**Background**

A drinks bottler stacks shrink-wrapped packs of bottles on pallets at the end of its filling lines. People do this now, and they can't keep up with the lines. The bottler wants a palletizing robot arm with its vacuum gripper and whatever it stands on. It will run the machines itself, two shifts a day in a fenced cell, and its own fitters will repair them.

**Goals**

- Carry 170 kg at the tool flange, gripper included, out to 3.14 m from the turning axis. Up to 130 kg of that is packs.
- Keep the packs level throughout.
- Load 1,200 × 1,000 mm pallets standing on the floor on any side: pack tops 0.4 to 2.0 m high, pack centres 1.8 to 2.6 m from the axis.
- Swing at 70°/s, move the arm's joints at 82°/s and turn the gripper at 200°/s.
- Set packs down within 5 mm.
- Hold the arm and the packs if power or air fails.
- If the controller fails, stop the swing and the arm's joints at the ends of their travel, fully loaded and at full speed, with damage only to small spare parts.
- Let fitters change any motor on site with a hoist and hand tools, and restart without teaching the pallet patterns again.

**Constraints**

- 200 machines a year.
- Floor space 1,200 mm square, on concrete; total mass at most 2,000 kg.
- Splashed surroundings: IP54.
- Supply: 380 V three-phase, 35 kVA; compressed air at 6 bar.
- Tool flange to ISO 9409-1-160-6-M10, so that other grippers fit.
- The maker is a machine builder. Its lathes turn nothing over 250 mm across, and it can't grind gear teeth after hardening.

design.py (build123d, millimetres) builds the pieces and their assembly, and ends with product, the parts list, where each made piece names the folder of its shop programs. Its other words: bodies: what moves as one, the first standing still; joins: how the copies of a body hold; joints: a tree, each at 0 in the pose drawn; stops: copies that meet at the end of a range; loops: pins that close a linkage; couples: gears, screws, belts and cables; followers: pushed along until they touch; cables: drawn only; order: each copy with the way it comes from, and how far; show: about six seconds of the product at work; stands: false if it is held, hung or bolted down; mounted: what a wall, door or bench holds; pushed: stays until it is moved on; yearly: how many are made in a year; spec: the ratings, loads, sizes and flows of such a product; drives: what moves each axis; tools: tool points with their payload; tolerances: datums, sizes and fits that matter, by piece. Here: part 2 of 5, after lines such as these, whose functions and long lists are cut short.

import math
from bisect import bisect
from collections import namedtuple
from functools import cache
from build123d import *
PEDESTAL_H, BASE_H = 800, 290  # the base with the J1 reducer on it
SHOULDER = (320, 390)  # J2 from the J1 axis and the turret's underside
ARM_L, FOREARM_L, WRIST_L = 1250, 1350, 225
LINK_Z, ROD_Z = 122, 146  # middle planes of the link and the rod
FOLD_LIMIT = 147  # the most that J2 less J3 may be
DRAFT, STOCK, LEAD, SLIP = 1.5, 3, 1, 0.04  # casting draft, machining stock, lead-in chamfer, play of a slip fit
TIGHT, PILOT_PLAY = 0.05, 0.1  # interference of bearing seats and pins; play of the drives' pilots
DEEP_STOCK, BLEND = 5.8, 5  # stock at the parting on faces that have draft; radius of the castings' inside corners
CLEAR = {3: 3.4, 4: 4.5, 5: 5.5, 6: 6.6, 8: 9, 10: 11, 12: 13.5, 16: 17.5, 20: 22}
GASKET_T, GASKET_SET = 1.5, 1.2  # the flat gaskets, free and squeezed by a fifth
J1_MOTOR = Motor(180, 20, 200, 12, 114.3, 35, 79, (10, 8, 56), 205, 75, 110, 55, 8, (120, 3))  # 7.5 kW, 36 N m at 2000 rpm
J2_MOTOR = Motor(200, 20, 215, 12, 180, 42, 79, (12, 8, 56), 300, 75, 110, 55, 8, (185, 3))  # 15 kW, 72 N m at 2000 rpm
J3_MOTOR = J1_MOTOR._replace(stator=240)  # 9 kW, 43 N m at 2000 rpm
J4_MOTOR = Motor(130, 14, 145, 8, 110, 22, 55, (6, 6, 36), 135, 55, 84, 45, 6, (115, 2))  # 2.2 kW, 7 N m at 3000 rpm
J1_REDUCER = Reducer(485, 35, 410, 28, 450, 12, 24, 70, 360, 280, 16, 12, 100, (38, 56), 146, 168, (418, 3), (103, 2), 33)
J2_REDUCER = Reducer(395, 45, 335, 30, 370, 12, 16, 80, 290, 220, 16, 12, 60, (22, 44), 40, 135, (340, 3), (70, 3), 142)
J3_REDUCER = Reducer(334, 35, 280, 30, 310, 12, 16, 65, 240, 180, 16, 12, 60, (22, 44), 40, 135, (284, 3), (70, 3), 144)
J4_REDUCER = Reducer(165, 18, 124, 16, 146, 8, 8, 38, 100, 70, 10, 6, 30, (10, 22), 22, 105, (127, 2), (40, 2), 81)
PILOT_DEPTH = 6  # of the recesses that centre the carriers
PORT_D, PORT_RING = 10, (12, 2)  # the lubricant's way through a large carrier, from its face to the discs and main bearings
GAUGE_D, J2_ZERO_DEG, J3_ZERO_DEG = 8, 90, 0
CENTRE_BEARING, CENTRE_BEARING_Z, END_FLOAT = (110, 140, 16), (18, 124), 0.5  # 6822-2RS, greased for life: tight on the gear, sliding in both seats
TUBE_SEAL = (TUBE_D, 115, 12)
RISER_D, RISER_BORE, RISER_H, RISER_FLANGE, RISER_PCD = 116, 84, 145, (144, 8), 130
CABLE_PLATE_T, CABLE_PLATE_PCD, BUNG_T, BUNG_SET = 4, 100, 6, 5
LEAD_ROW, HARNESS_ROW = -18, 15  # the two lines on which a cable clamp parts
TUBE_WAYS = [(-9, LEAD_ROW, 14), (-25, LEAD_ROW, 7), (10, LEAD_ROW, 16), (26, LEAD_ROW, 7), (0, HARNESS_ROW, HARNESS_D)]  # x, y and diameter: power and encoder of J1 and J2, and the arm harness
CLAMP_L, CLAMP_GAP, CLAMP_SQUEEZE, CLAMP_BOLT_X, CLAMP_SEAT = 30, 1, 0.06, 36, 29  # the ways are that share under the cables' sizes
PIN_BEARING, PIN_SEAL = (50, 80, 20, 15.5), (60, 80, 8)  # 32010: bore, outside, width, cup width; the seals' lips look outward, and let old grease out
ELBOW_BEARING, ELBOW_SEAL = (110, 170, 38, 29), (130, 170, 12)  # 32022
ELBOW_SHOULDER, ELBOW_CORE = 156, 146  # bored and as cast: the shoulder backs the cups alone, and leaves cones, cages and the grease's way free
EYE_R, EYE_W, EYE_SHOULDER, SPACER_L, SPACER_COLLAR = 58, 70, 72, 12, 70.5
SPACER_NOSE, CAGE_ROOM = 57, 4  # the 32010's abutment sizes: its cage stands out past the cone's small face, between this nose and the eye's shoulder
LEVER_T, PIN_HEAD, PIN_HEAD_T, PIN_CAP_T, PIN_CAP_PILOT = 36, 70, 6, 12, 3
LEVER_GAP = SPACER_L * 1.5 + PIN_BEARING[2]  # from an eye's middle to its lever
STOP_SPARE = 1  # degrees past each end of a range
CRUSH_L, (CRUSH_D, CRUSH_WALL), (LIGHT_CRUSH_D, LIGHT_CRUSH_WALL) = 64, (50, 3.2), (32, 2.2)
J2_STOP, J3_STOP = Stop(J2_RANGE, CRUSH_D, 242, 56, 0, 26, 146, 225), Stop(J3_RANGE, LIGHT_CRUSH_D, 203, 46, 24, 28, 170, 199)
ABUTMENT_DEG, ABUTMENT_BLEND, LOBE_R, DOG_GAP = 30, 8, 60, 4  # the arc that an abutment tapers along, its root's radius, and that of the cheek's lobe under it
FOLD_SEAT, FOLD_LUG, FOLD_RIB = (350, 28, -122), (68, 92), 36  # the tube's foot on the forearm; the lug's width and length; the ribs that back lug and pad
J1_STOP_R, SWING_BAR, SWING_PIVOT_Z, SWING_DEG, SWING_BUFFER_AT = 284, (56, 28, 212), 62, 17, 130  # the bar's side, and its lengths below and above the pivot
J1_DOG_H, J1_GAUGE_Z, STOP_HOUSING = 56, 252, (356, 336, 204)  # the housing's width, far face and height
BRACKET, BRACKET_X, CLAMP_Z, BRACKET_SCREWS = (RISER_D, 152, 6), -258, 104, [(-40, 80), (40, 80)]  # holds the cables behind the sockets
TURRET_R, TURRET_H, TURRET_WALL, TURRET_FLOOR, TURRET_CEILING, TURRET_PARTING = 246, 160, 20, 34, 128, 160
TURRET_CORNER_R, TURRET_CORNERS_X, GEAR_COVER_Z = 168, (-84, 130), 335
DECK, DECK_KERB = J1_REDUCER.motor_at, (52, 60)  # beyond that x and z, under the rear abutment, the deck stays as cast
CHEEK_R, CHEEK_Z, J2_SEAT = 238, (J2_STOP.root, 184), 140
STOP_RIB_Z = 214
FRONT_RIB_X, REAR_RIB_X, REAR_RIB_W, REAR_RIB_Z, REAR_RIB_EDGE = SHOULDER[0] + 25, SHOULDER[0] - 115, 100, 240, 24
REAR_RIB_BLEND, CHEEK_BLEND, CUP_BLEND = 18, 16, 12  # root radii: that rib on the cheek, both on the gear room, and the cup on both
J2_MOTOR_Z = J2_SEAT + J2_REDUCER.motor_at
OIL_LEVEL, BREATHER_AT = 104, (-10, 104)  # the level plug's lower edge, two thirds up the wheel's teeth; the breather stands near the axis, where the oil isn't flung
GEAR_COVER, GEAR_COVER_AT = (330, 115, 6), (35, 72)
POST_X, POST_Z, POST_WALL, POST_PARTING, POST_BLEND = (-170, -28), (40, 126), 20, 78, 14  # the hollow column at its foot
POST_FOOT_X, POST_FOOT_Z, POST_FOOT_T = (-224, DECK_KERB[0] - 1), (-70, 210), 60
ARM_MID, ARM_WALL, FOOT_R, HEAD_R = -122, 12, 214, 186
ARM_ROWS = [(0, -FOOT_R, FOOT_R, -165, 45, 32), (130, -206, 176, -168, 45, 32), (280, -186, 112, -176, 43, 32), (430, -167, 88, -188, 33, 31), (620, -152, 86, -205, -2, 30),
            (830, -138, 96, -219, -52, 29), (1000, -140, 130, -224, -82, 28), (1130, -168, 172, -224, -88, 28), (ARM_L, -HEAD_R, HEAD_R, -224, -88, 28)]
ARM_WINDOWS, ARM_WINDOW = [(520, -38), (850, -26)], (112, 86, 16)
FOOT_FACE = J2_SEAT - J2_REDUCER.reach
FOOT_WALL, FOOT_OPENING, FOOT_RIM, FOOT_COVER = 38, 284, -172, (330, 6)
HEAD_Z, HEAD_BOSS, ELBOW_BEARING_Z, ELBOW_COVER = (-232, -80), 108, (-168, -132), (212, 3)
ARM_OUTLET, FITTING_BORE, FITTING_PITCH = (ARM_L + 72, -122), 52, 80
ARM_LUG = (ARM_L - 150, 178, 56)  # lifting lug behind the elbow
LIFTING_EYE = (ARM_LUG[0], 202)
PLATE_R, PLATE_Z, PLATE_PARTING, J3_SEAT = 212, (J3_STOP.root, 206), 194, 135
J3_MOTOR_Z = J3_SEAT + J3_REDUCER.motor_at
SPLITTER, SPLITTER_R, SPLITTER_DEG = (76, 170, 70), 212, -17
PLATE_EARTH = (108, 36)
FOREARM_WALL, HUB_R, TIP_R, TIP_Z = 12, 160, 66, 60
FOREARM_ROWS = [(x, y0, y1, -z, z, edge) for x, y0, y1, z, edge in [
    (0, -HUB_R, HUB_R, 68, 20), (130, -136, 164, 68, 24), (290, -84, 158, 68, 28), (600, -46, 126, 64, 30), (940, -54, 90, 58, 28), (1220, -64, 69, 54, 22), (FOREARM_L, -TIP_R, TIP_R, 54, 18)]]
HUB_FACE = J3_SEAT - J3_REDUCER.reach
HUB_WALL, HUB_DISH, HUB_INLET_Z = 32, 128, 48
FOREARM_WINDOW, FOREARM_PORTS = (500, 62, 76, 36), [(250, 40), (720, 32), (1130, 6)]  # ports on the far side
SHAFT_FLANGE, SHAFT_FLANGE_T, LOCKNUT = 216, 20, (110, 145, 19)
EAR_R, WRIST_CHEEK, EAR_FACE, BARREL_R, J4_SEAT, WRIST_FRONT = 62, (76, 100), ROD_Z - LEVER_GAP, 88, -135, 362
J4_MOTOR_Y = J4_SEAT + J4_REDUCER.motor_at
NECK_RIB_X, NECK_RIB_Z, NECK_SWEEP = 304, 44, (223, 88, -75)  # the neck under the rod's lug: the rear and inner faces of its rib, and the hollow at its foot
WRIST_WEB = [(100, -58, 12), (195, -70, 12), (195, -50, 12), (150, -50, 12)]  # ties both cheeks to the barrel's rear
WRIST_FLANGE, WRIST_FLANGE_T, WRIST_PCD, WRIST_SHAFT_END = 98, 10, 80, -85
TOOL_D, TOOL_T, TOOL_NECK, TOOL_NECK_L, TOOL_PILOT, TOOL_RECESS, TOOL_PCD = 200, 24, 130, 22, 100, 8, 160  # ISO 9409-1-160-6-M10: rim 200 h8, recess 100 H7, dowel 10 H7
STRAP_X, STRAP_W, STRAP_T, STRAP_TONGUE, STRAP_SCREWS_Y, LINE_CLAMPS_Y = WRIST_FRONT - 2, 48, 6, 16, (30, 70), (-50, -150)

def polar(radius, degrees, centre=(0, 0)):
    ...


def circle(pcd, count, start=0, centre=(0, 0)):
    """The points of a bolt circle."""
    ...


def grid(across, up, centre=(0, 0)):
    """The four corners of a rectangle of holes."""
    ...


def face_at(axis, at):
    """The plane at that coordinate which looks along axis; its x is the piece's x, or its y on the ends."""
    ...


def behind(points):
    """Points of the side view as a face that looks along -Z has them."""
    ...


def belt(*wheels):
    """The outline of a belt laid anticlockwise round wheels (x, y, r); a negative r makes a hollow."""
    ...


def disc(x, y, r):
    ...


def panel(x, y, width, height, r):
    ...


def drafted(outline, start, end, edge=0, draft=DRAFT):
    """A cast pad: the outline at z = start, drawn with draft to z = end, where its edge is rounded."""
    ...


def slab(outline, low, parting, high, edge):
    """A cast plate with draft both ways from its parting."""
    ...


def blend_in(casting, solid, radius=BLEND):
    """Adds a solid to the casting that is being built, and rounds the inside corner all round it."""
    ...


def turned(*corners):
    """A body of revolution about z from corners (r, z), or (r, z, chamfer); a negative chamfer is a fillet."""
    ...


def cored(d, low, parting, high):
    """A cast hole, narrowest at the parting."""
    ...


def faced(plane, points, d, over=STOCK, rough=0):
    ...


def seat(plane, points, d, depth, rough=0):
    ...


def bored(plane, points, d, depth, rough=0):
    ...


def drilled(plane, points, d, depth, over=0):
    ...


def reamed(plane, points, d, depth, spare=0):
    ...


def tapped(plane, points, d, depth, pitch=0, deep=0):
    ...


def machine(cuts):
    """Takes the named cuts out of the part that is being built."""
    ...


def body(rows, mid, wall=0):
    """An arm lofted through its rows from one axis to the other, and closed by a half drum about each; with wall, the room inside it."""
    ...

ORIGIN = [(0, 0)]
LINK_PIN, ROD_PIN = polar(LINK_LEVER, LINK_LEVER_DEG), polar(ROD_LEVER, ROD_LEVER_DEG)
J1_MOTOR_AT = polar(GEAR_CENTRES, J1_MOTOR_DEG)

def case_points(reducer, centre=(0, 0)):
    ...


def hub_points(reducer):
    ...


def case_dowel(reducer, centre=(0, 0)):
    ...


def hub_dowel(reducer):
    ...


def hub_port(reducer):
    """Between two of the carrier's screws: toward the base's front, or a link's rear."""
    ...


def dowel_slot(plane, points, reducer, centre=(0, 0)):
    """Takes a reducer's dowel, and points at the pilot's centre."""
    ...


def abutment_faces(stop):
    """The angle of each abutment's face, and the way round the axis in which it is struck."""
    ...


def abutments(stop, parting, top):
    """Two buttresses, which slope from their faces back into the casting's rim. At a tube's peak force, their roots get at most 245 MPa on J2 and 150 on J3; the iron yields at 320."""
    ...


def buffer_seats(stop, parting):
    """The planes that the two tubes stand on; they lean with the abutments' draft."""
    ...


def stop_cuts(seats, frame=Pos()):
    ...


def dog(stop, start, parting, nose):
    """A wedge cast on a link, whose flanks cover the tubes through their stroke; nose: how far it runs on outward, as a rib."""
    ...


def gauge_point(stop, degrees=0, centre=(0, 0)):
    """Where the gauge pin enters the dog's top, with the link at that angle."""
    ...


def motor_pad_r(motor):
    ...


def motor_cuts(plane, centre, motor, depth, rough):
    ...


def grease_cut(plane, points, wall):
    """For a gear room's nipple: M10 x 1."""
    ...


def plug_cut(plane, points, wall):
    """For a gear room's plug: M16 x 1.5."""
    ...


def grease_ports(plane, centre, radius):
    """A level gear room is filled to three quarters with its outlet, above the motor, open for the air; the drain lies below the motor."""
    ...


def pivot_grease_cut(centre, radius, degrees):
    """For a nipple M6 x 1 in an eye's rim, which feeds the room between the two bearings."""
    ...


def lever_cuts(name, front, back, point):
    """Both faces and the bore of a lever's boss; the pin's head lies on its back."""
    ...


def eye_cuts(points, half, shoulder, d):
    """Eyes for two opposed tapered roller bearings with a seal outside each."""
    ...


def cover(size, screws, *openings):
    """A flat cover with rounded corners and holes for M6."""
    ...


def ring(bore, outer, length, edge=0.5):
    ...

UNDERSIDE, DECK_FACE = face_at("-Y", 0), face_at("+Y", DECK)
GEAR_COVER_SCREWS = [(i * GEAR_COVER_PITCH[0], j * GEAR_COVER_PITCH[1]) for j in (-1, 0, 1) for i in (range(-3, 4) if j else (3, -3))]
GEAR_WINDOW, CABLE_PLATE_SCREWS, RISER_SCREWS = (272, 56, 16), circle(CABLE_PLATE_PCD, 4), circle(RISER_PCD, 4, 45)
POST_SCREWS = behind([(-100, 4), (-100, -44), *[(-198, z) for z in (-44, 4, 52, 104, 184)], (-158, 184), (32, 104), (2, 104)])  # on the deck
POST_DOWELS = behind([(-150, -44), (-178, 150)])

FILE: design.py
TURRET_CUTS = {
    "J1 seat": faced(UNDERSIDE, ORIGIN, J1_REDUCER.outer + 10, rough=J1_REDUCER.pilot - 2 * STOCK),
    "J1 pilot": seat(UNDERSIDE, ORIGIN, J1_REDUCER.pilot, TURRET_FLOOR + 1, J1_REDUCER.pilot - 2 * STOCK),
    "J1 case screws": tapped(UNDERSIDE, case_points(J1_REDUCER), 12, 23), "J1 dowel slot": dowel_slot(UNDERSIDE, behind(case_dowel(J1_REDUCER)), J1_REDUCER),
    "bearing boss": faced(face_at("-Y", CENTRE_BEARING_Z[1] - 1), ORIGIN, 180, rough=96),
    "bearing seat": seat(face_at("-Y", CENTRE_BEARING_Z[1] - 1), ORIGIN, CENTRE_BEARING[1] + SLIP / 2, CENTRE_BEARING[2] + 1 + END_FLOAT, 96),
    "bearing relief": bored(face_at("-Y", CENTRE_BEARING_Z[1] + CENTRE_BEARING[2] + END_FLOAT), ORIGIN, CENTRE_BEARING[1] - 10, 4, 96),
    "tube seal": seat(DECK_FACE, ORIGIN, TUBE_SEAL[1], TUBE_SEAL[2], 96),
    "tube way": bored(DECK_FACE.offset(-TUBE_SEAL[2]), ORIGIN, 104, 14, 96),
    **{f"J1 {name}": cut for name, cut in motor_cuts(DECK_FACE, J1_MOTOR_AT, J1_MOTOR, DECK - TURRET_CEILING + 2, 106).items()},
    "post screws": tapped(DECK_FACE, POST_SCREWS, 16, 29), "post dowels": reamed(DECK_FACE, POST_DOWELS, 12, 14),
    "oil level": plug_cut(face_at("-Z", -TURRET_R), behind([(0, OIL_LEVEL + 7)]), TURRET_WALL), "breather": plug_cut(DECK_FACE, [BREATHER_AT], DECK - TURRET_CEILING),
    "oil filler": plug_cut(DECK_FACE, [(20, 190)], DECK - TURRET_CEILING), "riser screws": tapped(DECK_FACE, RISER_SCREWS, 6, 13),
    "J2 seat": faced(face_at("-Z", J2_SEAT), behind([SHOULDER]), J2_REDUCER.outer + 10, rough=J2_REDUCER.pilot - 2 * STOCK),
    "J2 pilot": seat(face_at("-Z", J2_SEAT), behind([SHOULDER]), J2_REDUCER.pilot, J2_REDUCER.pilot_l + 3, J2_REDUCER.pilot - 12),
    "J2 case screws": tapped(face_at("-Z", J2_SEAT), behind(case_points(J2_REDUCER, SHOULDER)), 12, 23),
    "J2 dowel slot": dowel_slot(face_at("-Z", J2_SEAT), behind(case_dowel(J2_REDUCER, SHOULDER)), J2_REDUCER, *behind([SHOULDER])),
    "J1 gauge hole": reamed(face_at("+Z", J1_STOP_R + SWING_BAR[0] / 2), [(0, J1_GAUGE_Z - BASE_H)], GAUGE_D, 16),
    "J2 gauge hole": reamed(face_at("+Z", CHEEK_Z[1]), gauge_point(J2_STOP, J2_ZERO_DEG, SHOULDER), GAUGE_D, CHEEK_Z[1] - CHEEK_Z[0] + 1),
    **stop_cuts(buffer_seats(J2_STOP, TURRET_PARTING), Pos(*SHOULDER)),
    "J2 motor pad": faced(face_at("+Z", J2_MOTOR_Z), [SHOULDER], 2 * motor_pad_r(J2_MOTOR) + 8, rough=J2_MOTOR.spigot - 12),
    **{f"J2 {name}": cut for name, cut in motor_cuts(face_at("+Z", J2_MOTOR_Z), SHOULDER, J2_MOTOR, 38, J2_MOTOR.spigot - 12).items()},
    **grease_ports(face_at("+Z", J2_MOTOR_Z), SHOULDER, 120),
    "cover screws": tapped(face_at("+Z", GEAR_COVER_Z), [(GEAR_COVER_AT[0] + x, GEAR_COVER_AT[1] + y) for x, y in GEAR_COVER_SCREWS], 6, 12)}


def turret_plan(inset=0):
    """Round behind the arm, square under the J1 motor."""
    return belt((0, 0, TURRET_R - inset), *[(x, -TURRET_PARTING, TURRET_CORNER_R - inset) for x in TURRET_CORNERS_X])


def roof(height, way):
    """All that lies above (way 1) or below (-1) a face that has its draft from the turret's parting."""
    fall = 500 * math.tan(math.radians(1.2))
    corners = [(height - way * fall, -500), (height, 0), (height - way * fall, 500), (height + way * 40, 500), (height + way * 40, -500)]
    return Solid.extrude(Face(Wire.make_polygon([(-400, y, TURRET_PARTING + z) for y, z in corners])), (800, 0, 0))


def reducer_cup(reducer, motor, seat_z, parting):
    """The bowl that holds a reducer's gears and carries its motor, and the room in it."""
    r, top, pad, way = reducer.pilot / 2, seat_z + reducer.motor_at, motor_pad_r(motor), motor.spigot // 2 - STOCK
    outside = turned((0, seat_z - STOCK), (reducer.outer / 2 + 2, seat_z - STOCK), (reducer.outer / 2 + 4, parting), (r + 22, parting + 12), (r + 16, top - 8, -25),
                     (pad + 2, top - 8, -BLEND), (pad, top + STOCK), (0, top + STOCK))
    room = turned((0, seat_z - 30), (r - STOCK - 1, seat_z - 30), (r - STOCK, seat_z - STOCK), (r - STOCK - 3, top - 35, -20), (way - 2, top - 35), (way, top + STOCK), (way - 1, top + 25), (0, top + 25))
    return outside, room


def waist_dog():
    """Hangs under the J1 motor; its flanks lean as the stop bar does when it lies on a buffer."""
    lean, spare = math.radians(SWING_DEG), J1_STOP_R * math.radians(STOP_SPARE)
    half = [((BASE_H - SWING_PIVOT_Z + y) * math.tan(lean) - SWING_BAR[0] / 2 / math.cos(lean) - spare, y) for y in (-J1_DOG_H, 0)]
    with BuildPart(mode=Mode.PRIVATE) as wedge:
        with BuildSketch(Plane.XY.offset(J1_STOP_R)):
            Polygon(*half, *[(-x, y) for x, y in half[::-1]], align=None)
        extrude(amount=SWING_BAR[0] / 2, both=True)
    return wedge.part


def turret_outside():
    with BuildPart() as turret:
        extrude(face_at("+Y", -STOCK) * turret_plan(), TURRET_H + STOCK)
        fillet(turret.faces().sort_by(Axis.Y)[-1].edges(), 11)
        add(Pos(0, 0, 0.5) * roof(TURRET_H, 1), mode=Mode.SUBTRACT)  # its ridge runs into the cheek's root beside the cheek's own
        pad = turret_plan(12) & Face(Wire.make_polygon([(-300, -340), (61, -340), (66, -TURRET_PARTING), (56, 300), (-300, 300)]))
        add(Solid.extrude(face_at("+Y", TURRET_H - 20) * pad.face(), (0, 45, 0)) - roof(DECK + 10, 1))  # deck for the motor, the riser and the post
        blend_in(turret, waist_dog())
        front, rear = [(*polar(J2_STOP.radius + 14 - LOBE_R, turn, SHOULDER), LOBE_R) for turn, _ in abutment_faces(J2_STOP)]
        with BuildPart(mode=Mode.PRIVATE) as cheek:
            add(slab(belt(front, (*SHOULDER, CHEEK_R), rear, (150, 62, 45), (322, 62, 45)), CHEEK_Z[0], TURRET_PARTING, CHEEK_Z[1], 12))
            blend_in(cheek, drafted(panel(REAR_RIB_X, 225, REAR_RIB_W, 270, REAR_RIB_EDGE + 2), CHEEK_Z[1] - 4, REAR_RIB_Z, REAR_RIB_EDGE), REAR_RIB_BLEND)
        blend_in(turret, cheek.part, CHEEK_BLEND)
        for abutment in abutments(J2_STOP, TURRET_PARTING, STOP_RIB_Z + 12):
            blend_in(turret, Pos(*SHOULDER) * abutment, ABUTMENT_BLEND)
        cup, room = reducer_cup(J2_REDUCER, J2_MOTOR, J2_SEAT, TURRET_PARTING)
        add(Pos(*SHOULDER) * cup)
        root = turret.edges(Select.NEW)
        fillet(root.filter_by_position(Axis.Z, TURRET_PARTING, J2_MOTOR_Z), CUP_BLEND)
        fillet(root.filter_by_position(Axis.Z, J2_SEAT, TURRET_PARTING), BLEND)
        for turn, way in abutment_faces(J2_STOP):  # a rib ties each abutment to the cup
            blend_in(turret, Pos(*SHOULDER) * Rot(0, 0, turn) * drafted(belt((J2_STOP.radius - 12, way * 46, 28), (150, way * 36, 30)), CHEEK_Z[1] - 14, STOP_RIB_Z, 6))
        loft([Pos(FRONT_RIB_X, 0, CHEEK_Z[1] - 4) * belt((0, 52, 12), (0, 230, 12)), Pos(FRONT_RIB_X, 0, 246) * belt((0, 196, 8), (0, 230, 8))])
        blend_in(turret, drafted(panel(*GEAR_COVER_AT, GEAR_COVER[0] + 8, GEAR_COVER[1] + 8, 12), GEAR_COVER_Z - 35, GEAR_COVER_Z + STOCK))
        add(Pos(*SHOULDER) * room, mode=Mode.SUBTRACT)
    return turret.part


def turret_room():
    """The J1 gear room, open to the reducer, the two bores in the deck and the inspection window."""
    with BuildPart() as room:
        extrude(face_at("+Y", TURRET_FLOOR) * turret_plan(TURRET_WALL), TURRET_CEILING - TURRET_FLOOR)
        fillet(room.edges().filter_by(Plane.XZ), 8)
        extrude(face_at("+Y", CENTRE_BEARING_Z[1] - 1 - STOCK) * disc(0, 0, 88), 20, mode=Mode.SUBTRACT)
        extrude(face_at("+Y", -14) * disc(0, 0, J1_REDUCER.pilot / 2 - STOCK), 60)
        for centre, r in (((0, 0), 48), (J1_MOTOR_AT, 53)):
            extrude(face_at("+Y", 100) * disc(*centre, r), DECK - 98)
        add(drafted(panel(*GEAR_COVER_AT, *GEAR_WINDOW), GEAR_COVER_Z - 50, GEAR_COVER_Z + 40))
    return room.part


def make_turret():
    with BuildPart() as turret:
        add(turret_outside())
        add(turret_room(), mode=Mode.SUBTRACT)
        split(bisect_by=face_at("+Z", GEAR_COVER_Z), keep=Keep.BOTTOM)
        with BuildSketch(DECK_FACE):
            add(panel(-100, 0, 346, 680, 1))
            with Locations(*behind([DECK_KERB])):
                Rectangle(40, 300, align=(Align.MIN, Align.MAX), mode=Mode.SUBTRACT)
        extrude(amount=20, mode=Mode.SUBTRACT)
        machine(TURRET_CUTS)
    return turret.part


def make_gear_cover():
    return cover(GEAR_COVER, GEAR_COVER_SCREWS)


def make_gear_gasket():
    return cover((*GEAR_COVER[:2], GASKET_T), GEAR_COVER_SCREWS, panel(0, 0, *GEAR_WINDOW))


RISER_CUTS = {"screws": drilled(face_at("-Z", 0), RISER_SCREWS, CLEAR[6], RISER_FLANGE[1] + 1), "cable plate screws": tapped(face_at("+Z", RISER_H), CABLE_PLATE_SCREWS, 6, 14)}
CLAMP_BOLTS = drilled(face_at("-Y", -CLAMP_SEAT), [(x, CLAMP_L / 2) for x in (-CLAMP_BOLT_X, CLAMP_BOLT_X)], CLEAR[6], 2 * CLAMP_SEAT + 1)
BRACKET_CUTS = {"cable plate screws": tapped(face_at("+Z", BRACKET[2]), CABLE_PLATE_SCREWS, 6, BRACKET[2] + 3)}


def riser_blank():
    (flange, thickness), r, bore = RISER_FLANGE, RISER_D / 2, RISER_BORE / 2
    return turned((bore, 0, 2), (flange / 2, 0, LEAD), (flange / 2, thickness, LEAD), (r, thickness), (r, RISER_H, LEAD), (bore, RISER_H, 2))


def make_cable_riser():
    """Lifts the upper cable clamp, so that the cables have half a metre of height in which to twist."""
    with BuildPart() as riser:
        add(riser_blank())
        machine(RISER_CUTS)
    return riser.part


def make_riser_gasket():
    return round_cover((RISER_FLANGE[0], GASKET_T), RISER_SCREWS, TUBE_SEAL[1] - 10)


def make_cable_bung():
    """Seals round the cables under each clamp, which holds them still; they go in through knife slits from its edge."""  # the slits are left out
    with BuildPart() as bung:
        add(round_cover((RISER_D, BUNG_T), CABLE_PLATE_SCREWS))
        for x, y, d in TUBE_WAYS:
            extrude(disc(x, y, d / 2 - 0.25), BUNG_T, mode=Mode.SUBTRACT)
    return bung.part


def clamp_part(low, high):
    """One of a cable clamp's three parts, from y = low to high. Two cross bolts draw both jaws against the bar with 2 kN, and so hold
    the harness with 1600 N and each lead with 250 or more; the ways are bell-mouthed."""
    with BuildPart() as clamp:
        add(round_cover((RISER_D, CLAMP_L), CABLE_PLATE_SCREWS))
        for x, y, d in TUBE_WAYS:
            r = round(d * (1 - CLAMP_SQUEEZE), 1) / 2
            add(Pos(x, y) * turned((0, 0), (r + 1, 0), (r, 3), (r, CLAMP_L - 3), (r + 1, CLAMP_L), (0, CLAMP_L)), mode=Mode.SUBTRACT)
        with BuildSketch(Plane.XY.offset(5)):  # seats for the bolts' heads and nuts; the rim below them presses the bung all round
            with Locations(*grid(2 * CLAMP_BOLT_X + 22, 2 * CLAMP_SEAT + 40)):
                Rectangle(40, 40)
        extrude(amount=CLAMP_L, mode=Mode.SUBTRACT)
        machine({"bolts": CLAMP_BOLTS})
        with Locations((0, (low + high) / 2, CLAMP_L / 2)):
            Box(RISER_D + 2, high - low - CLAMP_GAP, CLAMP_L + 2, mode=Mode.INTERSECT)
    return clamp.part


def make_clamp_bar():
    return clamp_part(LEAD_ROW, HARNESS_ROW)


def make_lead_jaw():
    return clamp_part(-RISER_D, LEAD_ROW)


def make_harness_jaw():
    return clamp_part(HARNESS_ROW, RISER_D)


def make_cable_plate():
    return round_cover((RISER_D, CABLE_PLATE_T), CABLE_PLATE_SCREWS, RISER_BORE)


def bracket_blank():
    width, height, thickness = BRACKET
    with BuildPart() as bracket:
        with BuildSketch():
            add(panel(0, (height - width) / 2, width, height, 8))
            Circle(RISER_BORE / 2, mode=Mode.SUBTRACT)
            with Locations(*BRACKET_SCREWS):
                Circle(CLEAR[8] / 2, mode=Mode.SUBTRACT)
        extrude(amount=thickness)
    return bracket.part


def make_cable_bracket():
    """Carries the lower cable clamp, which keeps J1's twist and pull from the sockets; the two go in through the connector window."""
    with BuildPart() as bracket:
        add(bracket_blank())
        machine(BRACKET_CUTS)
    return bracket.part


# The post stands on the deck, which is its y = 0.
POST_PIN, POST_FACE = (SHOULDER[0] + LINK_PIN[0], SHOULDER[1] + LINK_PIN[1] - DECK), LINK_Z - LEVER_GAP
POST_CUTS = {
    **lever_cuts("pin", POST_FACE, POST_FACE - LEVER_T, POST_PIN),
    "screw seats": faced(face_at("+Y", POST_FOOT_T - 5), POST_SCREWS, 28, over=8),
    "screws": drilled(face_at("-Y", 0), behind(POST_SCREWS), CLEAR[16], POST_FOOT_T), "dowels": reamed(face_at("-Y", 0), behind(POST_DOWELS), 12, 17, spare=2)}


def post_reliefs():
    """Room for the cable riser, the J1 motor and the rear link's eye."""
    toe, (far, near), eye = POST_FOOT_X[1] + 80, POST_FOOT_Z, POST_PIN[1] - EYE_R - 6
    riser, motor = RISER_FLANGE[0] / 2 + 4, J1_MOTOR.square / 2 + 3
    motor_x, motor_z = J1_MOTOR_AT[0] - motor, -J1_MOTOR_AT[1] - motor
    with BuildPart(mode=Mode.PRIVATE) as reliefs:
        with BuildSketch(Plane.XZ) as notches:
            Polygon(polar(riser, 178), (-riser - 3, far - 20), (toe, far - 20), (toe, riser), (0, riser), align=None)
            Polygon((motor_x, motor_z), (toe, motor_z), (toe, near + 80), (motor_x - 4, near + 80), align=None)
            fillet(notches.vertices().sort_by_distance((motor_x, motor_z))[0], 14)
        extrude(amount=100, both=True)
        add(face_at("+Y", 0) * turned((0, -20), (riser + 0.5, -20), (riser + 0.5, 120, -200), (40, 360), (0, 360)))
        with BuildSketch(Plane.YZ) as step:
            Polygon((eye - 90, POST_Z[1] + 4), (eye, POST_FACE - 2), (eye + 150, POST_FACE - 2), (eye + 150, POST_Z[1] + 4), align=None)
            fillet(step.vertices().sort_by_distance((eye, POST_FACE))[0], 30)
        extrude(amount=250, both=True)
    return reliefs.part


def post_casting():
    """The link pulls with up to 46 kN at work, and 70 when J2 runs into its rear stop. That bends the column's root with 88 MPa;
    the foot reaches to both sides of the link's plane, so that no screw gets over 60 kN, half of its preload."""
    (rear, front), (heel, toe), (far, near), (x, y) = POST_X, POST_FOOT_X, POST_FOOT_Z, POST_PIN
    with BuildPart() as post:
        add(slab(panel((heel + toe) / 2, (POST_FOOT_T - DEEP_STOCK) / 2, toe - heel, POST_FOOT_T + DEEP_STOCK, 8), far, POST_PARTING, near, 5))
        blend_in(post, slab(belt((rear + 12, 30, 12), (front - 12, 30, 12), (x, y, EYE_R - 1), (rear + 44, y - 110, 44)), POST_Z[0], POST_PARTING, POST_Z[1], 8), POST_BLEND)
        loft([Pos(0, 0, z) * belt((rear + 30, 30, r), (rear + 30, top, r)) for z, top, r in ((POST_Z[0] + 4, 290, 14), (far + 14, 90, 11))])  # rib
        fillet(post.edges(Select.NEW), BLEND)
        add(post_reliefs(), mode=Mode.SUBTRACT)
        add(drafted(disc(x, y, EYE_R - 6), POST_PARTING, POST_FACE + STOCK))
    return post.part


def post_room():
    """The column's cored hollow, which the deck closes; it keeps its wall from the riser's relief and from the slope under the link's eye."""
    rear, front, far, near, top = POST_X[0] + POST_WALL, POST_X[1] - 2 * POST_WALL, POST_Z[0] + POST_WALL, POST_Z[1] - POST_WALL, POST_PIN[1] - 2 * EYE_R
    with BuildPart() as room:
        with BuildSketch(Plane.YZ.offset(rear)):
            Polygon((-130, far), (top + 10, far), (top + 10, far + 24), (top - 40, near), (-130, near), align=None)
        extrude(amount=front - rear)
        fillet(room.edges(), 12)
    return room.part


def make_post():
    with BuildPart() as post:
        add(post_casting())
        add(post_room(), mode=Mode.SUBTRACT)
        split(bisect_by=face_at("-Y", 0), keep=Keep.BOTTOM)
        machine(POST_CUTS)
    return post.part


# ================================================================ lower arm
ELBOW = [(ARM_L, 0)]
FOOT_COVER_SCREWS, ELBOW_COVER_SCREWS = circle(FOOT_COVER[0] - 22, 8, 22.5), circle(ELBOW_COVER[0] - 20, 6)
ARM_CUTS = {
    "foot boss": faced(face_at("+Z", FOOT_FACE + PILOT_DEPTH), ORIGIN, 330),
    "carrier recess": seat(face_at("+Z", FOOT_FACE + PILOT_DEPTH), ORIGIN, J2_REDUCER.carrier, PILOT_DEPTH),
    "carrier screws": drilled(face_at("+Z", FOOT_FACE), hub_points(J2_REDUCER), CLEAR[16], FOOT_WALL + 4),
    "dowel slot": dowel_slot(face_at("+Z", FOOT_FACE), hub_dowel(J2_REDUCER), J2_REDUCER),
    "grease inlet": grease_cut(face_at("-Z", FOOT_FACE - FOOT_WALL), hub_port(J2_REDUCER), FOOT_WALL),
    "gauge hole": reamed(face_at("+Z", J2_STOP.root - DOG_GAP), gauge_point(J2_STOP), GAUGE_D, 16),
    "lifting eye": drilled(face_at("+Z", ARM_MID + 22), [LIFTING_EYE], 22, 50),
    "near head face": faced(face_at("+Z", HEAD_Z[1]), ELBOW, 2 * HEAD_BOSS + 8, rough=ELBOW_CORE),
    "near bearing seat": seat(face_at("+Z", HEAD_Z[1]), ELBOW, ELBOW_BEARING[1] - TIGHT, HEAD_Z[1] - ELBOW_BEARING_Z[1], ELBOW_CORE),
    "shoulder": bored(face_at("+Z", ELBOW_BEARING_Z[1]), ELBOW, ELBOW_SHOULDER, ELBOW_BEARING_Z[1] - ELBOW_BEARING_Z[0] + 2, ELBOW_CORE),
    "far head face": faced(face_at("-Z", HEAD_Z[0]), ELBOW, 2 * HEAD_BOSS + 40, rough=ELBOW_CORE),
    "far bearing seat": seat(face_at("-Z", HEAD_Z[0]), ELBOW, ELBOW_BEARING[1] - TIGHT, ELBOW_BEARING_Z[0] - HEAD_Z[0], ELBOW_CORE),
    "elbow cover screws": tapped(face_at("-Z", HEAD_Z[0]), [(ARM_L + x, y) for x, y in ELBOW_COVER_SCREWS], 6, 12),
    "outlet face": faced(face_at("-Z", HEAD_Z[0]), behind([ARM_OUTLET]), 2 * FITTING_PITCH),
    "outlet": bored(face_at("-Z", HEAD_Z[0]), behind([ARM_OUTLET]), FITTING_BORE, 44),
    "outlet screws": tapped(face_at("-Z", HEAD_Z[0]), behind(circle(FITTING_PITCH, 2, 30, ARM_OUTLET)), 6, 12),
    "foot rim": faced(face_at("-Z", FOOT_RIM), ORIGIN, FOOT_COVER[0] + 12, rough=FOOT_OPENING - 4),
    "foot cover screws": tapped(face_at("-Z", FOOT_RIM), FOOT_COVER_SCREWS, 6, 12, deep=2 * ARM_WALL),
    "carrier screw seats": faced(face_at("-Z", FOOT_FACE - FOOT_WALL + 2), hub_points(J2_REDUCER), 30, over=4)}


def fitting_outline(margin=0):
    return belt((FITTING_PITCH / 2, 0, 10 + margin), (0, 1, FITTING_BORE / 2 + 6 + margin), (-FITTING_PITCH / 2, 0, 10 + margin), (0, -1, FITTING_BORE / 2 + 6 + margin))


FOLDED = Pos(ARM_L, 0) * Rot(0, 0, -FOLD_LIMIT - STOP_SPARE) * Pos(FOLD_SEAT[0], FOLD_SEAT[1] - CRUSH_L)  # the mouth of the forearm's tube as it lands


def fold_pad():
    """A wedge on the arm's front, square to that tube."""
    return FOLDED * slab(belt((CRUSH_D / 2 + 1, -14, 14), (-80, -8, 8), (60, -110, 8)), ARM_MID - 46, ARM_MID, ARM_MID + 31, 6)


@cache
def arm_outside():
    with BuildPart() as arm:
        add(body(ARM_ROWS, ARM_MID))
        blend_in(arm, drafted(disc(0, 0, 162), 0, FOOT_FACE + PILOT_DEPTH + STOCK))
        blend_in(arm, dog(J2_STOP, 20, TURRET_PARTING, 16))
        blend_in(arm, drafted(disc(0, 0, FOOT_COVER[0] / 2 + 4), -135, FOOT_RIM - STOCK))
        blend_in(arm, drafted(disc(ARM_L, 0, HEAD_BOSS + 3), ARM_MID, HEAD_Z[1] + STOCK))
        ears = [(*point, 12) for point in circle(FITTING_PITCH, 2, 210, ARM_OUTLET)]
        blend_in(arm, drafted(belt((ARM_L, 0, HEAD_BOSS + 2), ears[0], (*ARM_OUTLET, FITTING_BORE / 2 + 9), ears[1]), -185, HEAD_Z[0] - STOCK))  # one pad for the cover and the outlet
        blend_in(arm, slab(disc(*ARM_LUG), ARM_MID - 26, ARM_MID, ARM_MID + 22, 12))
        blend_in(arm, fold_pad())
    return arm.part


@cache
def arm_room():
    """The cored hollow that the harness runs in, with the foot's opening and the two windows."""
    under_dog = polar(J2_STOP.radius + 10, J2_STOP.dog_deg)
    with BuildPart() as room:
        add(body(ARM_ROWS, ARM_MID, ARM_WALL))
        add(drafted(belt((0, 0, 150), (*under_dog, 84)), 80, FOOT_FACE - FOOT_WALL), mode=Mode.SUBTRACT)  # the carrier's wall runs on under the dog
        add(drafted(panel(under_dog[0], 0, 90, 2 * FOOT_R + 40, 10), 80, 4), mode=Mode.SUBTRACT)  # a beam from side to side takes the dog's moment
        extrude(Pos(0, 0, -260) * disc(ARM_L, 0, HEAD_BOSS - 4), 200, mode=Mode.SUBTRACT)
        extrude(Pos(0, 0, -260) * panel(FOLDED.position.X + 14, FOLDED.position.Y, FOLD_RIB, 96, 10), 220, mode=Mode.SUBTRACT)  # rib behind the fold's pad
        add(drafted(disc(0, 0, FOOT_OPENING / 2), -130, FOOT_RIM - 50))
        for window in ARM_WINDOWS:
            add(drafted(panel(*window, *ARM_WINDOW), -90, 80))
    return room.part


def elbow_core():
    return Pos(ARM_L, 0) * cored(ELBOW_CORE, HEAD_Z[0] - 10, ARM_MID, HEAD_Z[1] + 10)


def make_lower_arm():
    with BuildPart() as arm:
        add(arm_outside())
        add(arm_room(), mode=Mode.SUBTRACT)
        add(elbow_core(), mode=Mode.SUBTRACT)
        machine(ARM_CUTS)
    return arm.part


def round_cover(size, screws, opening=0):
    with BuildPart() as sheet:
        with BuildSketch():
            Circle(size[0] / 2)
            with Locations(*screws):
                Circle(CLEAR[6] / 2, mode=Mode.SUBTRACT)
            if opening:
                Circle(opening / 2, mode=Mode.SUBTRACT)
        extrude(amount=size[1])
    return sheet.part


FOOT_COVER_CUTS = {"fitting screws": tapped(face_at("+Z", FOOT_COVER[1]), circle(FITTING_PITCH, 2), 6, FOOT_COVER[1] + 3)}


def foot_cover_blank():
    return round_cover(FOOT_COVER, FOOT_COVER_SCREWS, FITTING_BORE)


def make_foot_cover():
    """The harness enters the arm on the J2 axis, where it only twists."""
    with BuildPart() as sheet:
        add(foot_cover_blank())
        machine(FOOT_COVER_CUTS)
    return sheet.part


ELBOW_COVER_CUTS = {"grease": tapped(face_at("+Z", ELBOW_COVER[1]), ORIGIN, 6, ELBOW_COVER[1] + 3)}


def elbow_cover_blank():
    return round_cover(ELBOW_COVER, ELBOW_COVER_SCREWS)


def make_elbow_cover():
    """Grease from its nipple passes both elbow bearings and leaves under the seal's lip."""
    with BuildPart() as sheet:
        add(elbow_cover_blank())
        machine(ELBOW_COVER_CUTS)
    return sheet.part


def make_elbow_gasket():
    return round_cover((ELBOW_COVER[0], GASKET_T), ELBOW_COVER_SCREWS, ELBOW_BEARING[1] + 4)


# ================================================================ elbow plate
TAIL_FACE, HORN_FACE = LINK_Z + LEVER_GAP, ROD_Z + LEVER_GAP
HORN_TOP, SPLITTER_AT = HORN_FACE + LEVER_T - 4, polar(SPLITTER_R, SPLITTER_DEG)

PLATE_CUTS = {
    "J3 seat": faced(face_at("-Z", J3_SEAT), ORIGIN, J3_REDUCER.outer + 10, rough=J3_REDUCER.pilot - 2 * STOCK),
    "J3 pilot": seat(face_at("-Z", J3_SEAT), ORIGIN, J3_REDUCER.pilot, J3_REDUCER.pilot_l + 3, J3_REDUCER.pilot - 12),
    "case screws": tapped(face_at("-Z", J3_SEAT), case_points(J3_REDUCER), 12, 23),
    "dowel slot": dowel_slot(face_at("-Z", J3_SEAT), behind(case_dowel(J3_REDUCER)), J3_REDUCER), **stop_cuts(buffer_seats(J3_STOP, PLATE_PARTING)),
    "gauge hole": reamed(face_at("+Z", HORN_TOP), gauge_point(J3_STOP, J3_ZERO_DEG), GAUGE_D, HORN_TOP - PLATE_Z[0] + 1),
    **lever_cuts("tail", TAIL_FACE, TAIL_FACE + LEVER_T, LINK_PIN), **lever_cuts("horn", HORN_FACE, HORN_FACE + LEVER_T, ROD_PIN),
    "motor pad": faced(face_at("+Z", J3_MOTOR_Z), ORIGIN, 260, rough=104), **motor_cuts(face_at("+Z", J3_MOTOR_Z), (0, 0), J3_MOTOR, 38, 104),
    **grease_ports(face_at("+Z", J3_MOTOR_Z), (0, 0), 108), "earth": tapped(face_at("+Z", J3_MOTOR_Z), [PLATE_EARTH], 6, 11),
    "splitter seats": faced(face_at("+Z", PLATE_Z[1] + 4), circle(130, 2, SPLITTER_DEG + 90, SPLITTER_AT), 36),
    "splitter screws": tapped(face_at("+Z", PLATE_Z[1] + 4), circle(130, 2, SPLITTER_DEG + 90, SPLITTER_AT), 8, 16)}


def plate_casting():
    lobe = [(*point, 34) for point in circle(130, 2, SPLITTER_DEG - 90, SPLITTER_AT)]
    with BuildPart() as plate:
        add(slab(belt((0, 0, PLATE_R), (-150, 390, -200), (*LINK_PIN, EYE_R - 2), (-345, -85, -140)), PLATE_Z[0], PLATE_PARTING, PLATE_Z[1], 9))  # disc and tail
        for abutment in abutments(J3_STOP, PLATE_PARTING, PLATE_Z[1] - 4):
            blend_in(plate, abutment, ABUTMENT_BLEND)
        blend_in(plate, slab(belt((60, -20, 130), *lobe), PLATE_Z[0] + 4, PLATE_PARTING, PLATE_Z[1] - 2, 7))  # shelf for the splitter
        blend_in(plate, slab(belt((55, 40, 122), (*ROD_PIN, EYE_R - 2)), HORN_FACE + 3, PLATE_PARTING, HORN_TOP, 9))  # horn
        blend_in(plate, drafted(disc(*LINK_PIN, EYE_R - 12), PLATE_PARTING, TAIL_FACE - STOCK))
        blend_in(plate, slab(disc(*ROD_PIN, EYE_R - 12), HORN_FACE - STOCK, PLATE_PARTING, HORN_FACE + 20, 0))
        blend_in(plate, drafted(disc(*ROD_PIN, PIN_HEAD / 2 + 3), PLATE_PARTING, HORN_FACE + LEVER_T + STOCK))
        for x, y, _ in lobe:
            blend_in(plate, drafted(disc(x, y, 16), PLATE_PARTING, PLATE_Z[1] + 4 + STOCK))
        cup, room = reducer_cup(J3_REDUCER, J3_MOTOR, J3_SEAT, PLATE_PARTING - 8)
        blend_in(plate, cup)
        add(room, mode=Mode.SUBTRACT)
    return plate.part


def make_elbow_plate():
    """Never tilts: it carries the J3 drive, the rear link on its tail and the upper rod on its horn."""
    with BuildPart() as plate:
        add(plate_casting())
        machine(PLATE_CUTS)
    return plate.part


# ================================================================ forearm
TIP = [(FOREARM_L, 0)]
TIP_SHOULDER = TIP_Z - PIN_SEAL[2] - 1 - PIN_BEARING[2]
FOLD_FACE = Plane(FOLD_SEAT, x_dir=(1, 0, 0), z_dir=(0, -1, -math.tan(math.radians(DRAFT))))
FOREARM_CUTS = {
    "hub boss": faced(face_at("+Z", HUB_FACE + PILOT_DEPTH), ORIGIN, 280),
    "carrier recess": seat(face_at("+Z", HUB_FACE + PILOT_DEPTH), ORIGIN, J3_REDUCER.carrier, PILOT_DEPTH),
    "carrier screws": drilled(face_at("+Z", HUB_FACE), hub_points(J3_REDUCER), CLEAR[16], HUB_WALL + 6),
    "shaft recess": seat(face_at("-Z", HUB_FACE - HUB_WALL - 4), ORIGIN, SHAFT_FLANGE, 4),
    "dowel slot": dowel_slot(face_at("+Z", HUB_FACE), hub_dowel(J3_REDUCER), J3_REDUCER),
    "grease inlet": grease_cut(face_at("-X", 1 - HUB_R), [(0, HUB_INLET_Z)], HUB_R - J3_REDUCER.hub_pcd / 2 - 4),
    "grease port": drilled(face_at("+Z", HUB_FACE), hub_port(J3_REDUCER), PORT_D, HUB_FACE - HUB_INLET_Z + 2),
    "gauge hole": reamed(face_at("+Z", J3_STOP.root - DOG_GAP), gauge_point(J3_STOP), GAUGE_D, 16), **stop_cuts([FOLD_FACE.location]),
    **eye_cuts(TIP, TIP_Z, TIP_SHOULDER, 2 * EYE_R), "tip grease": pivot_grease_cut(TIP[0], TIP_R, -70)}


def hub_dish():
    """Room for the elbow shaft's flange and its screws."""
    floor = HUB_FACE - HUB_WALL - 4
    return turned((0, -100), (HUB_DISH, -100), (HUB_DISH + 2, -68), (HUB_DISH - 1, floor, -10), (0, floor))


def fold_lug():
    """Reaches across to the lower arm's middle plane."""
    (x, y, z), (width, length), start = FOLD_SEAT, FOLD_LUG, -50
    foot = y - (start - z) * math.tan(math.radians(DRAFT))
    return drafted(belt((x - width / 2 + 8, foot + 8, 8), (x + width / 2 - 8, foot + 8, 8), (x, foot + length - 30, 30)), start, z - CRUSH_D / 2 - 5, 4)


@cache
def forearm_outside():
    with BuildPart() as forearm:
        add(body(FOREARM_ROWS, 0))
        blend_in(forearm, drafted(disc(0, 0, 136), 40, HUB_FACE + PILOT_DEPTH + STOCK), 3)
        blend_in(forearm, dog(J3_STOP, 44, PLATE_PARTING, 4))
        blend_in(forearm, fold_lug(), 10)
        blend_in(forearm, slab(disc(FOREARM_L, 0, EYE_R - 2), -TIP_Z - STOCK, 0, TIP_Z + STOCK, 0))
        add(hub_dish(), mode=Mode.SUBTRACT)
        add(Pos(FOREARM_L, 0) * cored(EYE_SHOULDER - 10, -TIP_Z - 10, 0, TIP_Z + 10), mode=Mode.SUBTRACT)
    return forearm.part


@cache
def forearm_room():
    x, y, *window = FOREARM_WINDOW
    with BuildPart() as room:
        add(body(FOREARM_ROWS, 0, FOREARM_WALL))
        for centre, r in (((0, 0), HUB_R - 4), (TIP[0], TIP_R - 2)):
            extrude(Pos(0, 0, -100) * disc(*centre, r), 200, mode=Mode.SUBTRACT)
        add(drafted(belt((*polar(100, J3_STOP.dog_deg), 72), (*polar(J3_STOP.radius, J3_STOP.dog_deg), 80)), 90, 34), mode=Mode.SUBTRACT)  # thicker under the dog
        extrude(face_at("+X", FOLD_SEAT[0]) * (disc(0, 0, 200) - panel(40, 14, 130, 52, 25)), FOLD_RIB / 2, both=True, mode=Mode.SUBTRACT)  # a frame under the fold's lug
        add(drafted(panel(x, y, *window, 16), 20, 110))
        for port in FOREARM_PORTS:
            add(drafted(disc(*port, 30), -20, -110))
    return room.part


def make_forearm():
    with BuildPart() as forearm:
        add(forearm_outside())
        add(forearm_room(), mode=Mode.SUBTRACT)
        machine(FOREARM_CUTS)
    return forearm.part


SHAFT_TOP = HUB_FACE - HUB_WALL
SHAFT_COLLAR, SHAFT_THREAD = ELBOW_BEARING_Z[1] + ELBOW_BEARING[2], (HEAD_Z[0] + 5, ELBOW_BEARING_Z[0] - ELBOW_BEARING[2] + 2)
ELBOW_SHAFT_CUTS = {"screws": drilled(face_at("+Z", SHAFT_TOP), hub_points(J3_REDUCER), CLEAR[16], SHAFT_FLANGE_T + 1)}
THREAD_RELIEF = (5, 1.5)  # width and depth
SHAFT_HOLLOW = (90, 105)  # lightens the neck
SHAFT_FILLETS = (8, 2.5)


def elbow_shaft_blank():
    journal, neck, flange = ELBOW_BEARING[0] / 2, ELBOW_SEAL[0] / 2, (SHAFT_FLANGE - PILOT_PLAY) / 2
    hollow, floor = SHAFT_HOLLOW[0] / 2, SHAFT_TOP - SHAFT_HOLLOW[1]
    return turned((0, floor), (hollow, floor, 3), (hollow, SHAFT_TOP, LEAD), (flange, SHAFT_TOP, LEAD), (flange, SHAFT_TOP - SHAFT_FLANGE_T, LEAD), (neck, SHAFT_TOP - SHAFT_FLANGE_T, -SHAFT_FILLETS[0]),
                  (neck, SHAFT_COLLAR, 2), (journal, SHAFT_COLLAR, -SHAFT_FILLETS[1]), (journal, SHAFT_THREAD[0], 2), (0, SHAFT_THREAD[0]))


def make_elbow_shaft():
    """Screwed to the forearm with the J3 carrier's screws; its M110 x 2 end takes the locknut that sets the bearings."""
    with BuildPart() as shaft:
        add(elbow_shaft_blank())
        extrude(Pos(0, 0, SHAFT_THREAD[1]) * (disc(0, 0, 60) - disc(0, 0, ELBOW_BEARING[0] / 2 - THREAD_RELIEF[1])), THREAD_RELIEF[0], mode=Mode.SUBTRACT)
        machine(ELBOW_SHAFT_CUTS)
    return shaft.part


# ================================================================ rear link, upper rod and their pins
LINK_W, LINK_T, LINK_BOW, LINK_BOW_R = 104, 44, (690, 155), 600
ROD_W, ROD_T, ROD_CLIPS = 56, 38, [(620, 0), (930, 0)]
LINK_CUTS = eye_cuts([(0, 0), (ARM_L, 0)], EYE_W / 2, SPACER_L / 2, 2 * EYE_R + 4) | {"root grease": pivot_grease_cut((0, 0), EYE_R, 90), "end grease": pivot_grease_cut((ARM_L, 0), EYE_R, 90)}
ROD_CUTS = eye_cuts([(0, 0), (FOREARM_L, 0)], EYE_W / 2, SPACER_L / 2, 2 * EYE_R + 4) | {  # the wrist end's nipple is on the underside, which turns away from the junction box
    "root grease": pivot_grease_cut((0, 0), EYE_R, 90), "end grease": pivot_grease_cut((FOREARM_L, 0), EYE_R, 270), "clips": tapped(face_at("-Z", -ROD_T / 2), ROD_CLIPS, 6, 12)}


def eyed_bar(outline, thickness, length):
    with BuildPart() as bar:
        add(slab(outline, -thickness / 2, 0, thickness / 2, 12))
        for x in (0, length):
            blend_in(bar, slab(disc(x, 0, EYE_R), -EYE_W / 2 - STOCK, 0, EYE_W / 2 + STOCK, 0))
            add(Pos(x, 0) * cored(EYE_SHOULDER - 10, -EYE_W, 0, EYE_W), mode=Mode.SUBTRACT)
    return bar.part


def link_casting():
    """Bowed, to clear the shoulder and the elbow at the ends of J2's range."""
    centre = (LINK_BOW[0], LINK_BOW[1] - LINK_BOW_R)
    return eyed_bar(belt((0, 0, LINK_W / 2 - 4), (*centre, LINK_W / 2 - LINK_BOW_R), (ARM_L, 0, LINK_W / 2 - 4), (*centre, LINK_BOW_R + LINK_W / 2)), LINK_T, ARM_L)


def make_rear_link():
    with BuildPart() as link:
        add(link_casting())
        machine(LINK_CUTS)
    return link.part


def rod_casting():
    flare, blend = 150, 300
    waist = [(flare, -ROD_W / 2 - blend, -blend), (FOREARM_L - flare, -ROD_W / 2 - blend, -blend)]
    return eyed_bar(belt((0, 0, EYE_R - 10), *waist, (FOREARM_L, 0, EYE_R - 10), *[(x, -y, r) for x, y, r in waist[::-1]]), ROD_T, FOREARM_L)


def make_upper_rod():
    with BuildPart() as rod:
        add(rod_casting())
        machine(ROD_CUTS)
    return rod.part


# A pin's z runs from the face of its lever out through the eye.
PIN_CAP_Z = 2 * (SPACER_L + PIN_BEARING[2])
PIN_TIP = PIN_CAP_Z - PIN_CAP_PILOT - 1
PIN_CUTS = {"end screw": tapped(face_at("+Z", PIN_TIP), ORIGIN, 16, 33)}


def pin_blank():
    r, pressed = PIN_BEARING[0] / 2, (PIN_BEARING[0] + TIGHT) / 2
    return turned((0, -LEVER_T - PIN_HEAD_T), (PIN_HEAD / 2, -LEVER_T - PIN_HEAD_T, LEAD), (PIN_HEAD / 2, -LEVER_T), (pressed, -LEVER_T), (pressed, -1), (r, 0), (r, PIN_TIP, 2 * LEAD), (0, PIN_TIP))


def make_link_pin():
    """A long M16 stud in its end thread draws it into the lever, bearing on the cap, the cones and their spacers."""
    with BuildPart() as pin:
        add(pin_blank())
        machine(PIN_CUTS)
    return pin.part


def make_seal_ring():
    """Stands between lever and cone; the seal's lip runs on it, and holds it until the pin is in."""
    return ring(PIN_BEARING[0] + 0.2, PIN_SEAL[0], SPACER_L, LEAD)


def cone_spacer(length, stock=0):
    """Stands between two cones. It is turned over length, and ground to 0.03 under the gap that its own pair leaves in its own eye, which sets their preload.
    Until the pin is in, its collar centres it in the eye within 0.75."""
    bore, r, collar, low, high = (PIN_BEARING[0] + 0.2) / 2, SPACER_NOSE / 2, SPACER_COLLAR / 2, -stock, length + stock
    return turned((bore, low, LEAD + stock), (r, low), (r, CAGE_ROOM), (collar, CAGE_ROOM, 0.5), (collar, length - CAGE_ROOM, 0.5), (r, length - CAGE_ROOM), (r, high), (bore, high, LEAD + stock))


def make_pin_spacer():
    return cone_spacer(SPACER_L)


def make_pin_cap():
    """The outer seal's lip runs on its rim, so a pilot centres it in the cone's bore."""
    bore, pilot, r = CLEAR[16] / 2, (PIN_BEARING[0] - PILOT_PLAY) / 2, PIN_SEAL[0] / 2
    return turned((bore, -PIN_CAP_PILOT, LEAD), (pilot, -PIN_CAP_PILOT, 0.5), (pilot, 0), (r, 0, LEAD), (r, PIN_CAP_T, LEAD), (bore, PIN_CAP_T, LEAD))


# ================================================================ wrist
J4_AT = [(WRIST_L, 0)]
BOX_MOUNTS = [(335, 125), (335, 205)]
BOX_SCREWS = [(318, 78), (468, 84), (486, 236), (318, 242)]
WRIST_CUTS = {
    "near ear face": faced(face_at("+Z", EAR_FACE), ORIGIN, 112), "near ear bore": seat(face_at("+Z", EAR_FACE), ORIGIN, PIN_SEAL[0], EAR_FACE - WRIST_CHEEK[0] + 2),
    "shaft screws": tapped(face_at("+Z", EAR_FACE), circle(WRIST_PCD, 4, 45), 8, 18),
    "far ear face": faced(face_at("-Z", -EAR_FACE), ORIGIN, 112), "far ear bore": seat(face_at("-Z", -EAR_FACE), ORIGIN, PIN_SEAL[0], EAR_FACE - WRIST_CHEEK[0] + 2),
    **lever_cuts("lug", EAR_FACE, EAR_FACE - LEVER_T, ROD_PIN),
    "box seats": faced(face_at("+Z", EAR_FACE), BOX_MOUNTS, 36), "box screws": tapped(face_at("+Z", EAR_FACE), BOX_MOUNTS, 8, 18),
    "strap screws": tapped(face_at("+X", STRAP_X), [(y, 0) for y in STRAP_SCREWS_Y], 8, 24),
    "grease seat": faced(face_at("+Z", WRIST_CHEEK[1] - 2), [(WRIST_L, -62)], 20), "grease inlet": grease_cut(face_at("+Z", WRIST_CHEEK[1] - 2), [(WRIST_L, -62)], 42),
    **motor_cuts(face_at("+Y", J4_MOTOR_Y), J4_AT[0], J4_MOTOR, 24, 102),
    "J4 seat": faced(face_at("-Y", J4_SEAT), J4_AT, 2 * BARREL_R + 4, over=6, rough=116), "J4 pilot": seat(face_at("-Y", J4_SEAT), J4_AT, J4_REDUCER.pilot, J4_REDUCER.pilot_l + 2, 116),
    "case screws": tapped(face_at("-Y", J4_SEAT), case_points(J4_REDUCER, J4_AT[0]), 8, 19), "dowel slot": dowel_slot(face_at("-Y", J4_SEAT), behind(case_dowel(J4_REDUCER, J4_AT[0])), J4_REDUCER, J4_AT[0])}
MOTOR_PAD = (130, 122, 14)  # the J4 motor's seat between the cheeks


def wrist_casting():
    chin = [(0, 0, EAR_R), (190, -40, 48), (WRIST_FRONT - 62, -20, 62)]
    crown = (WRIST_FRONT - 36, ROD_PIN[1] + 16, 36)
    throat = [(256, 92, -42), (256, 52, -42), (150, 110, -98)]
    rib = [(NECK_RIB_X + 8, -35, 8), (WRIST_FRONT - 44, -12, 30), (WRIST_FRONT - 22, 30, 10), (WRIST_FRONT - 22, ROD_PIN[1] + 10, 10), (NECK_RIB_X + 20, ROD_PIN[1] - 30, 20)]
    root = WRIST_CHEEK[0] + 4
    with BuildPart() as wrist:
        add(drafted(belt(*chin, crown, (*ROD_PIN, EYE_R - 2), throat[0], NECK_SWEEP, throat[2]), WRIST_CHEEK[0], WRIST_CHEEK[1], 9))  # near cheek, with the rod's lug
        add(drafted(belt(*chin, (WRIST_FRONT - 34, ROD_PIN[1] + 16, 34), *throat[1:]), -WRIST_CHEEK[0], -WRIST_CHEEK[1], 9))
        extrude(Pos(0, 0, -WRIST_CHEEK[0]) * belt((297, -52, 12), (WRIST_FRONT - 42, -22, 32), (WRIST_FRONT - 12, 10, 10), (WRIST_FRONT - 12, ROD_PIN[1] + 24, 10), (WRIST_FRONT - 52, -4, -30), (297, -46, 12)), 2 * WRIST_CHEEK[0])
        blend_in(wrist, drafted(belt(*rib), root, NECK_RIB_Z, 6), 4)  # the rod pulls beside the neck, and this rib takes the twist
        blend_in(wrist, Solid.extrude(Pos(0, 0, -root) * belt(*WRIST_WEB), (0, 0, 2 * root)))
        extrude(face_at("+Y", J4_SEAT) * disc(WRIST_L, 0, 66), J4_REDUCER.motor_at, mode=Mode.SUBTRACT)  # the web ends in the barrel's wall
        add(face_at("+Y", 0) * Pos(WRIST_L, 0) * turned((58, J4_SEAT - STOCK), (BARREL_R, J4_SEAT - STOCK), (BARREL_R, J4_MOTOR_Y - 2), (51, J4_MOTOR_Y - 2), (51, J4_MOTOR_Y - 20), (58, J4_MOTOR_Y - 28)))
        extrude(face_at("+Y", J4_MOTOR_Y - 16) * panel(WRIST_L, 0, *MOTOR_PAD), 16 + STOCK)
        extrude(face_at("+Y", J4_MOTOR_Y - 20) * disc(WRIST_L, 0, 51), 30, mode=Mode.SUBTRACT)
        for way in (1, -1):
            blend_in(wrist, drafted(disc(0, 0, 52), way * 90, way * (EAR_FACE + STOCK)))
        blend_in(wrist, slab(disc(*ROD_PIN, PIN_HEAD / 2 + 3), EAR_FACE - LEVER_T - STOCK, 90, 94, 0))
        blend_in(wrist, drafted(disc(*ROD_PIN, EYE_R - 12), 90, EAR_FACE + STOCK))
        for point in BOX_MOUNTS:
            blend_in(wrist, drafted(disc(*point, 16), 90, EAR_FACE + STOCK))
    return wrist.part


def make_wrist_housing():
    with BuildPart() as wrist:
        add(wrist_casting())
        extrude(face_at("+Y", J4_MOTOR_Y) * panel(WRIST_L, 0, MOTOR_PAD[0] + 1, MOTOR_PAD[1] + 1, MOTOR_PAD[2]), 10, mode=Mode.SUBTRACT)
        machine(WRIST_CUTS)
    return wrist.part


CONE_Z = TIP_SHOULDER + PIN_BEARING[2]  # the outer faces of the wrist's bearings
WRIST_SHAFT_CUTS = {"screws": drilled(face_at("+Z", EAR_FACE + WRIST_FLANGE_T), circle(WRIST_PCD, 4, 45), CLEAR[8], WRIST_FLANGE_T + 1), "end screw": tapped(face_at("-Z", WRIST_SHAFT_END), ORIGIN, 16, 33)}


def wrist_shaft_blank():
    top, journal, r = EAR_FACE + WRIST_FLANGE_T, (PIN_SEAL[0] - SLIP) / 2, PIN_BEARING[0] / 2
    return turned((0, top), (WRIST_FLANGE / 2, top, LEAD), (WRIST_FLANGE / 2, EAR_FACE), (journal, EAR_FACE), (journal, CONE_Z, LEAD), (r, CONE_Z), (r, WRIST_SHAFT_END, LEAD), (0, WRIST_SHAFT_END))


def make_wrist_shaft():
    with BuildPart() as shaft:
        add(wrist_shaft_blank())
        machine(WRIST_SHAFT_CUTS)
    return shaft.part


def make_wrist_sleeve():
    """Slides in the far ear; the end screw draws it against the far cone."""
    r, bore, floor = (PIN_SEAL[0] - SLIP) / 2, (PIN_BEARING[0] + SLIP) / 2, WRIST_SHAFT_END - 3
    return turned((CLEAR[16] / 2, -EAR_FACE), (r, -EAR_FACE, LEAD), (r, -CONE_Z, LEAD), (bore, -CONE_Z, 0.5), (bore, floor), (CLEAR[16] / 2, floor))


def make_wrist_spacer():
    return cone_spacer(2 * TIP_SHOULDER)


TOOL_TOP = TOOL_T + TOOL_NECK_L
TOOL_POINTS, TOOL_DOWEL = circle(TOOL_PCD, 6), [polar(TOOL_PCD / 2, 150)]
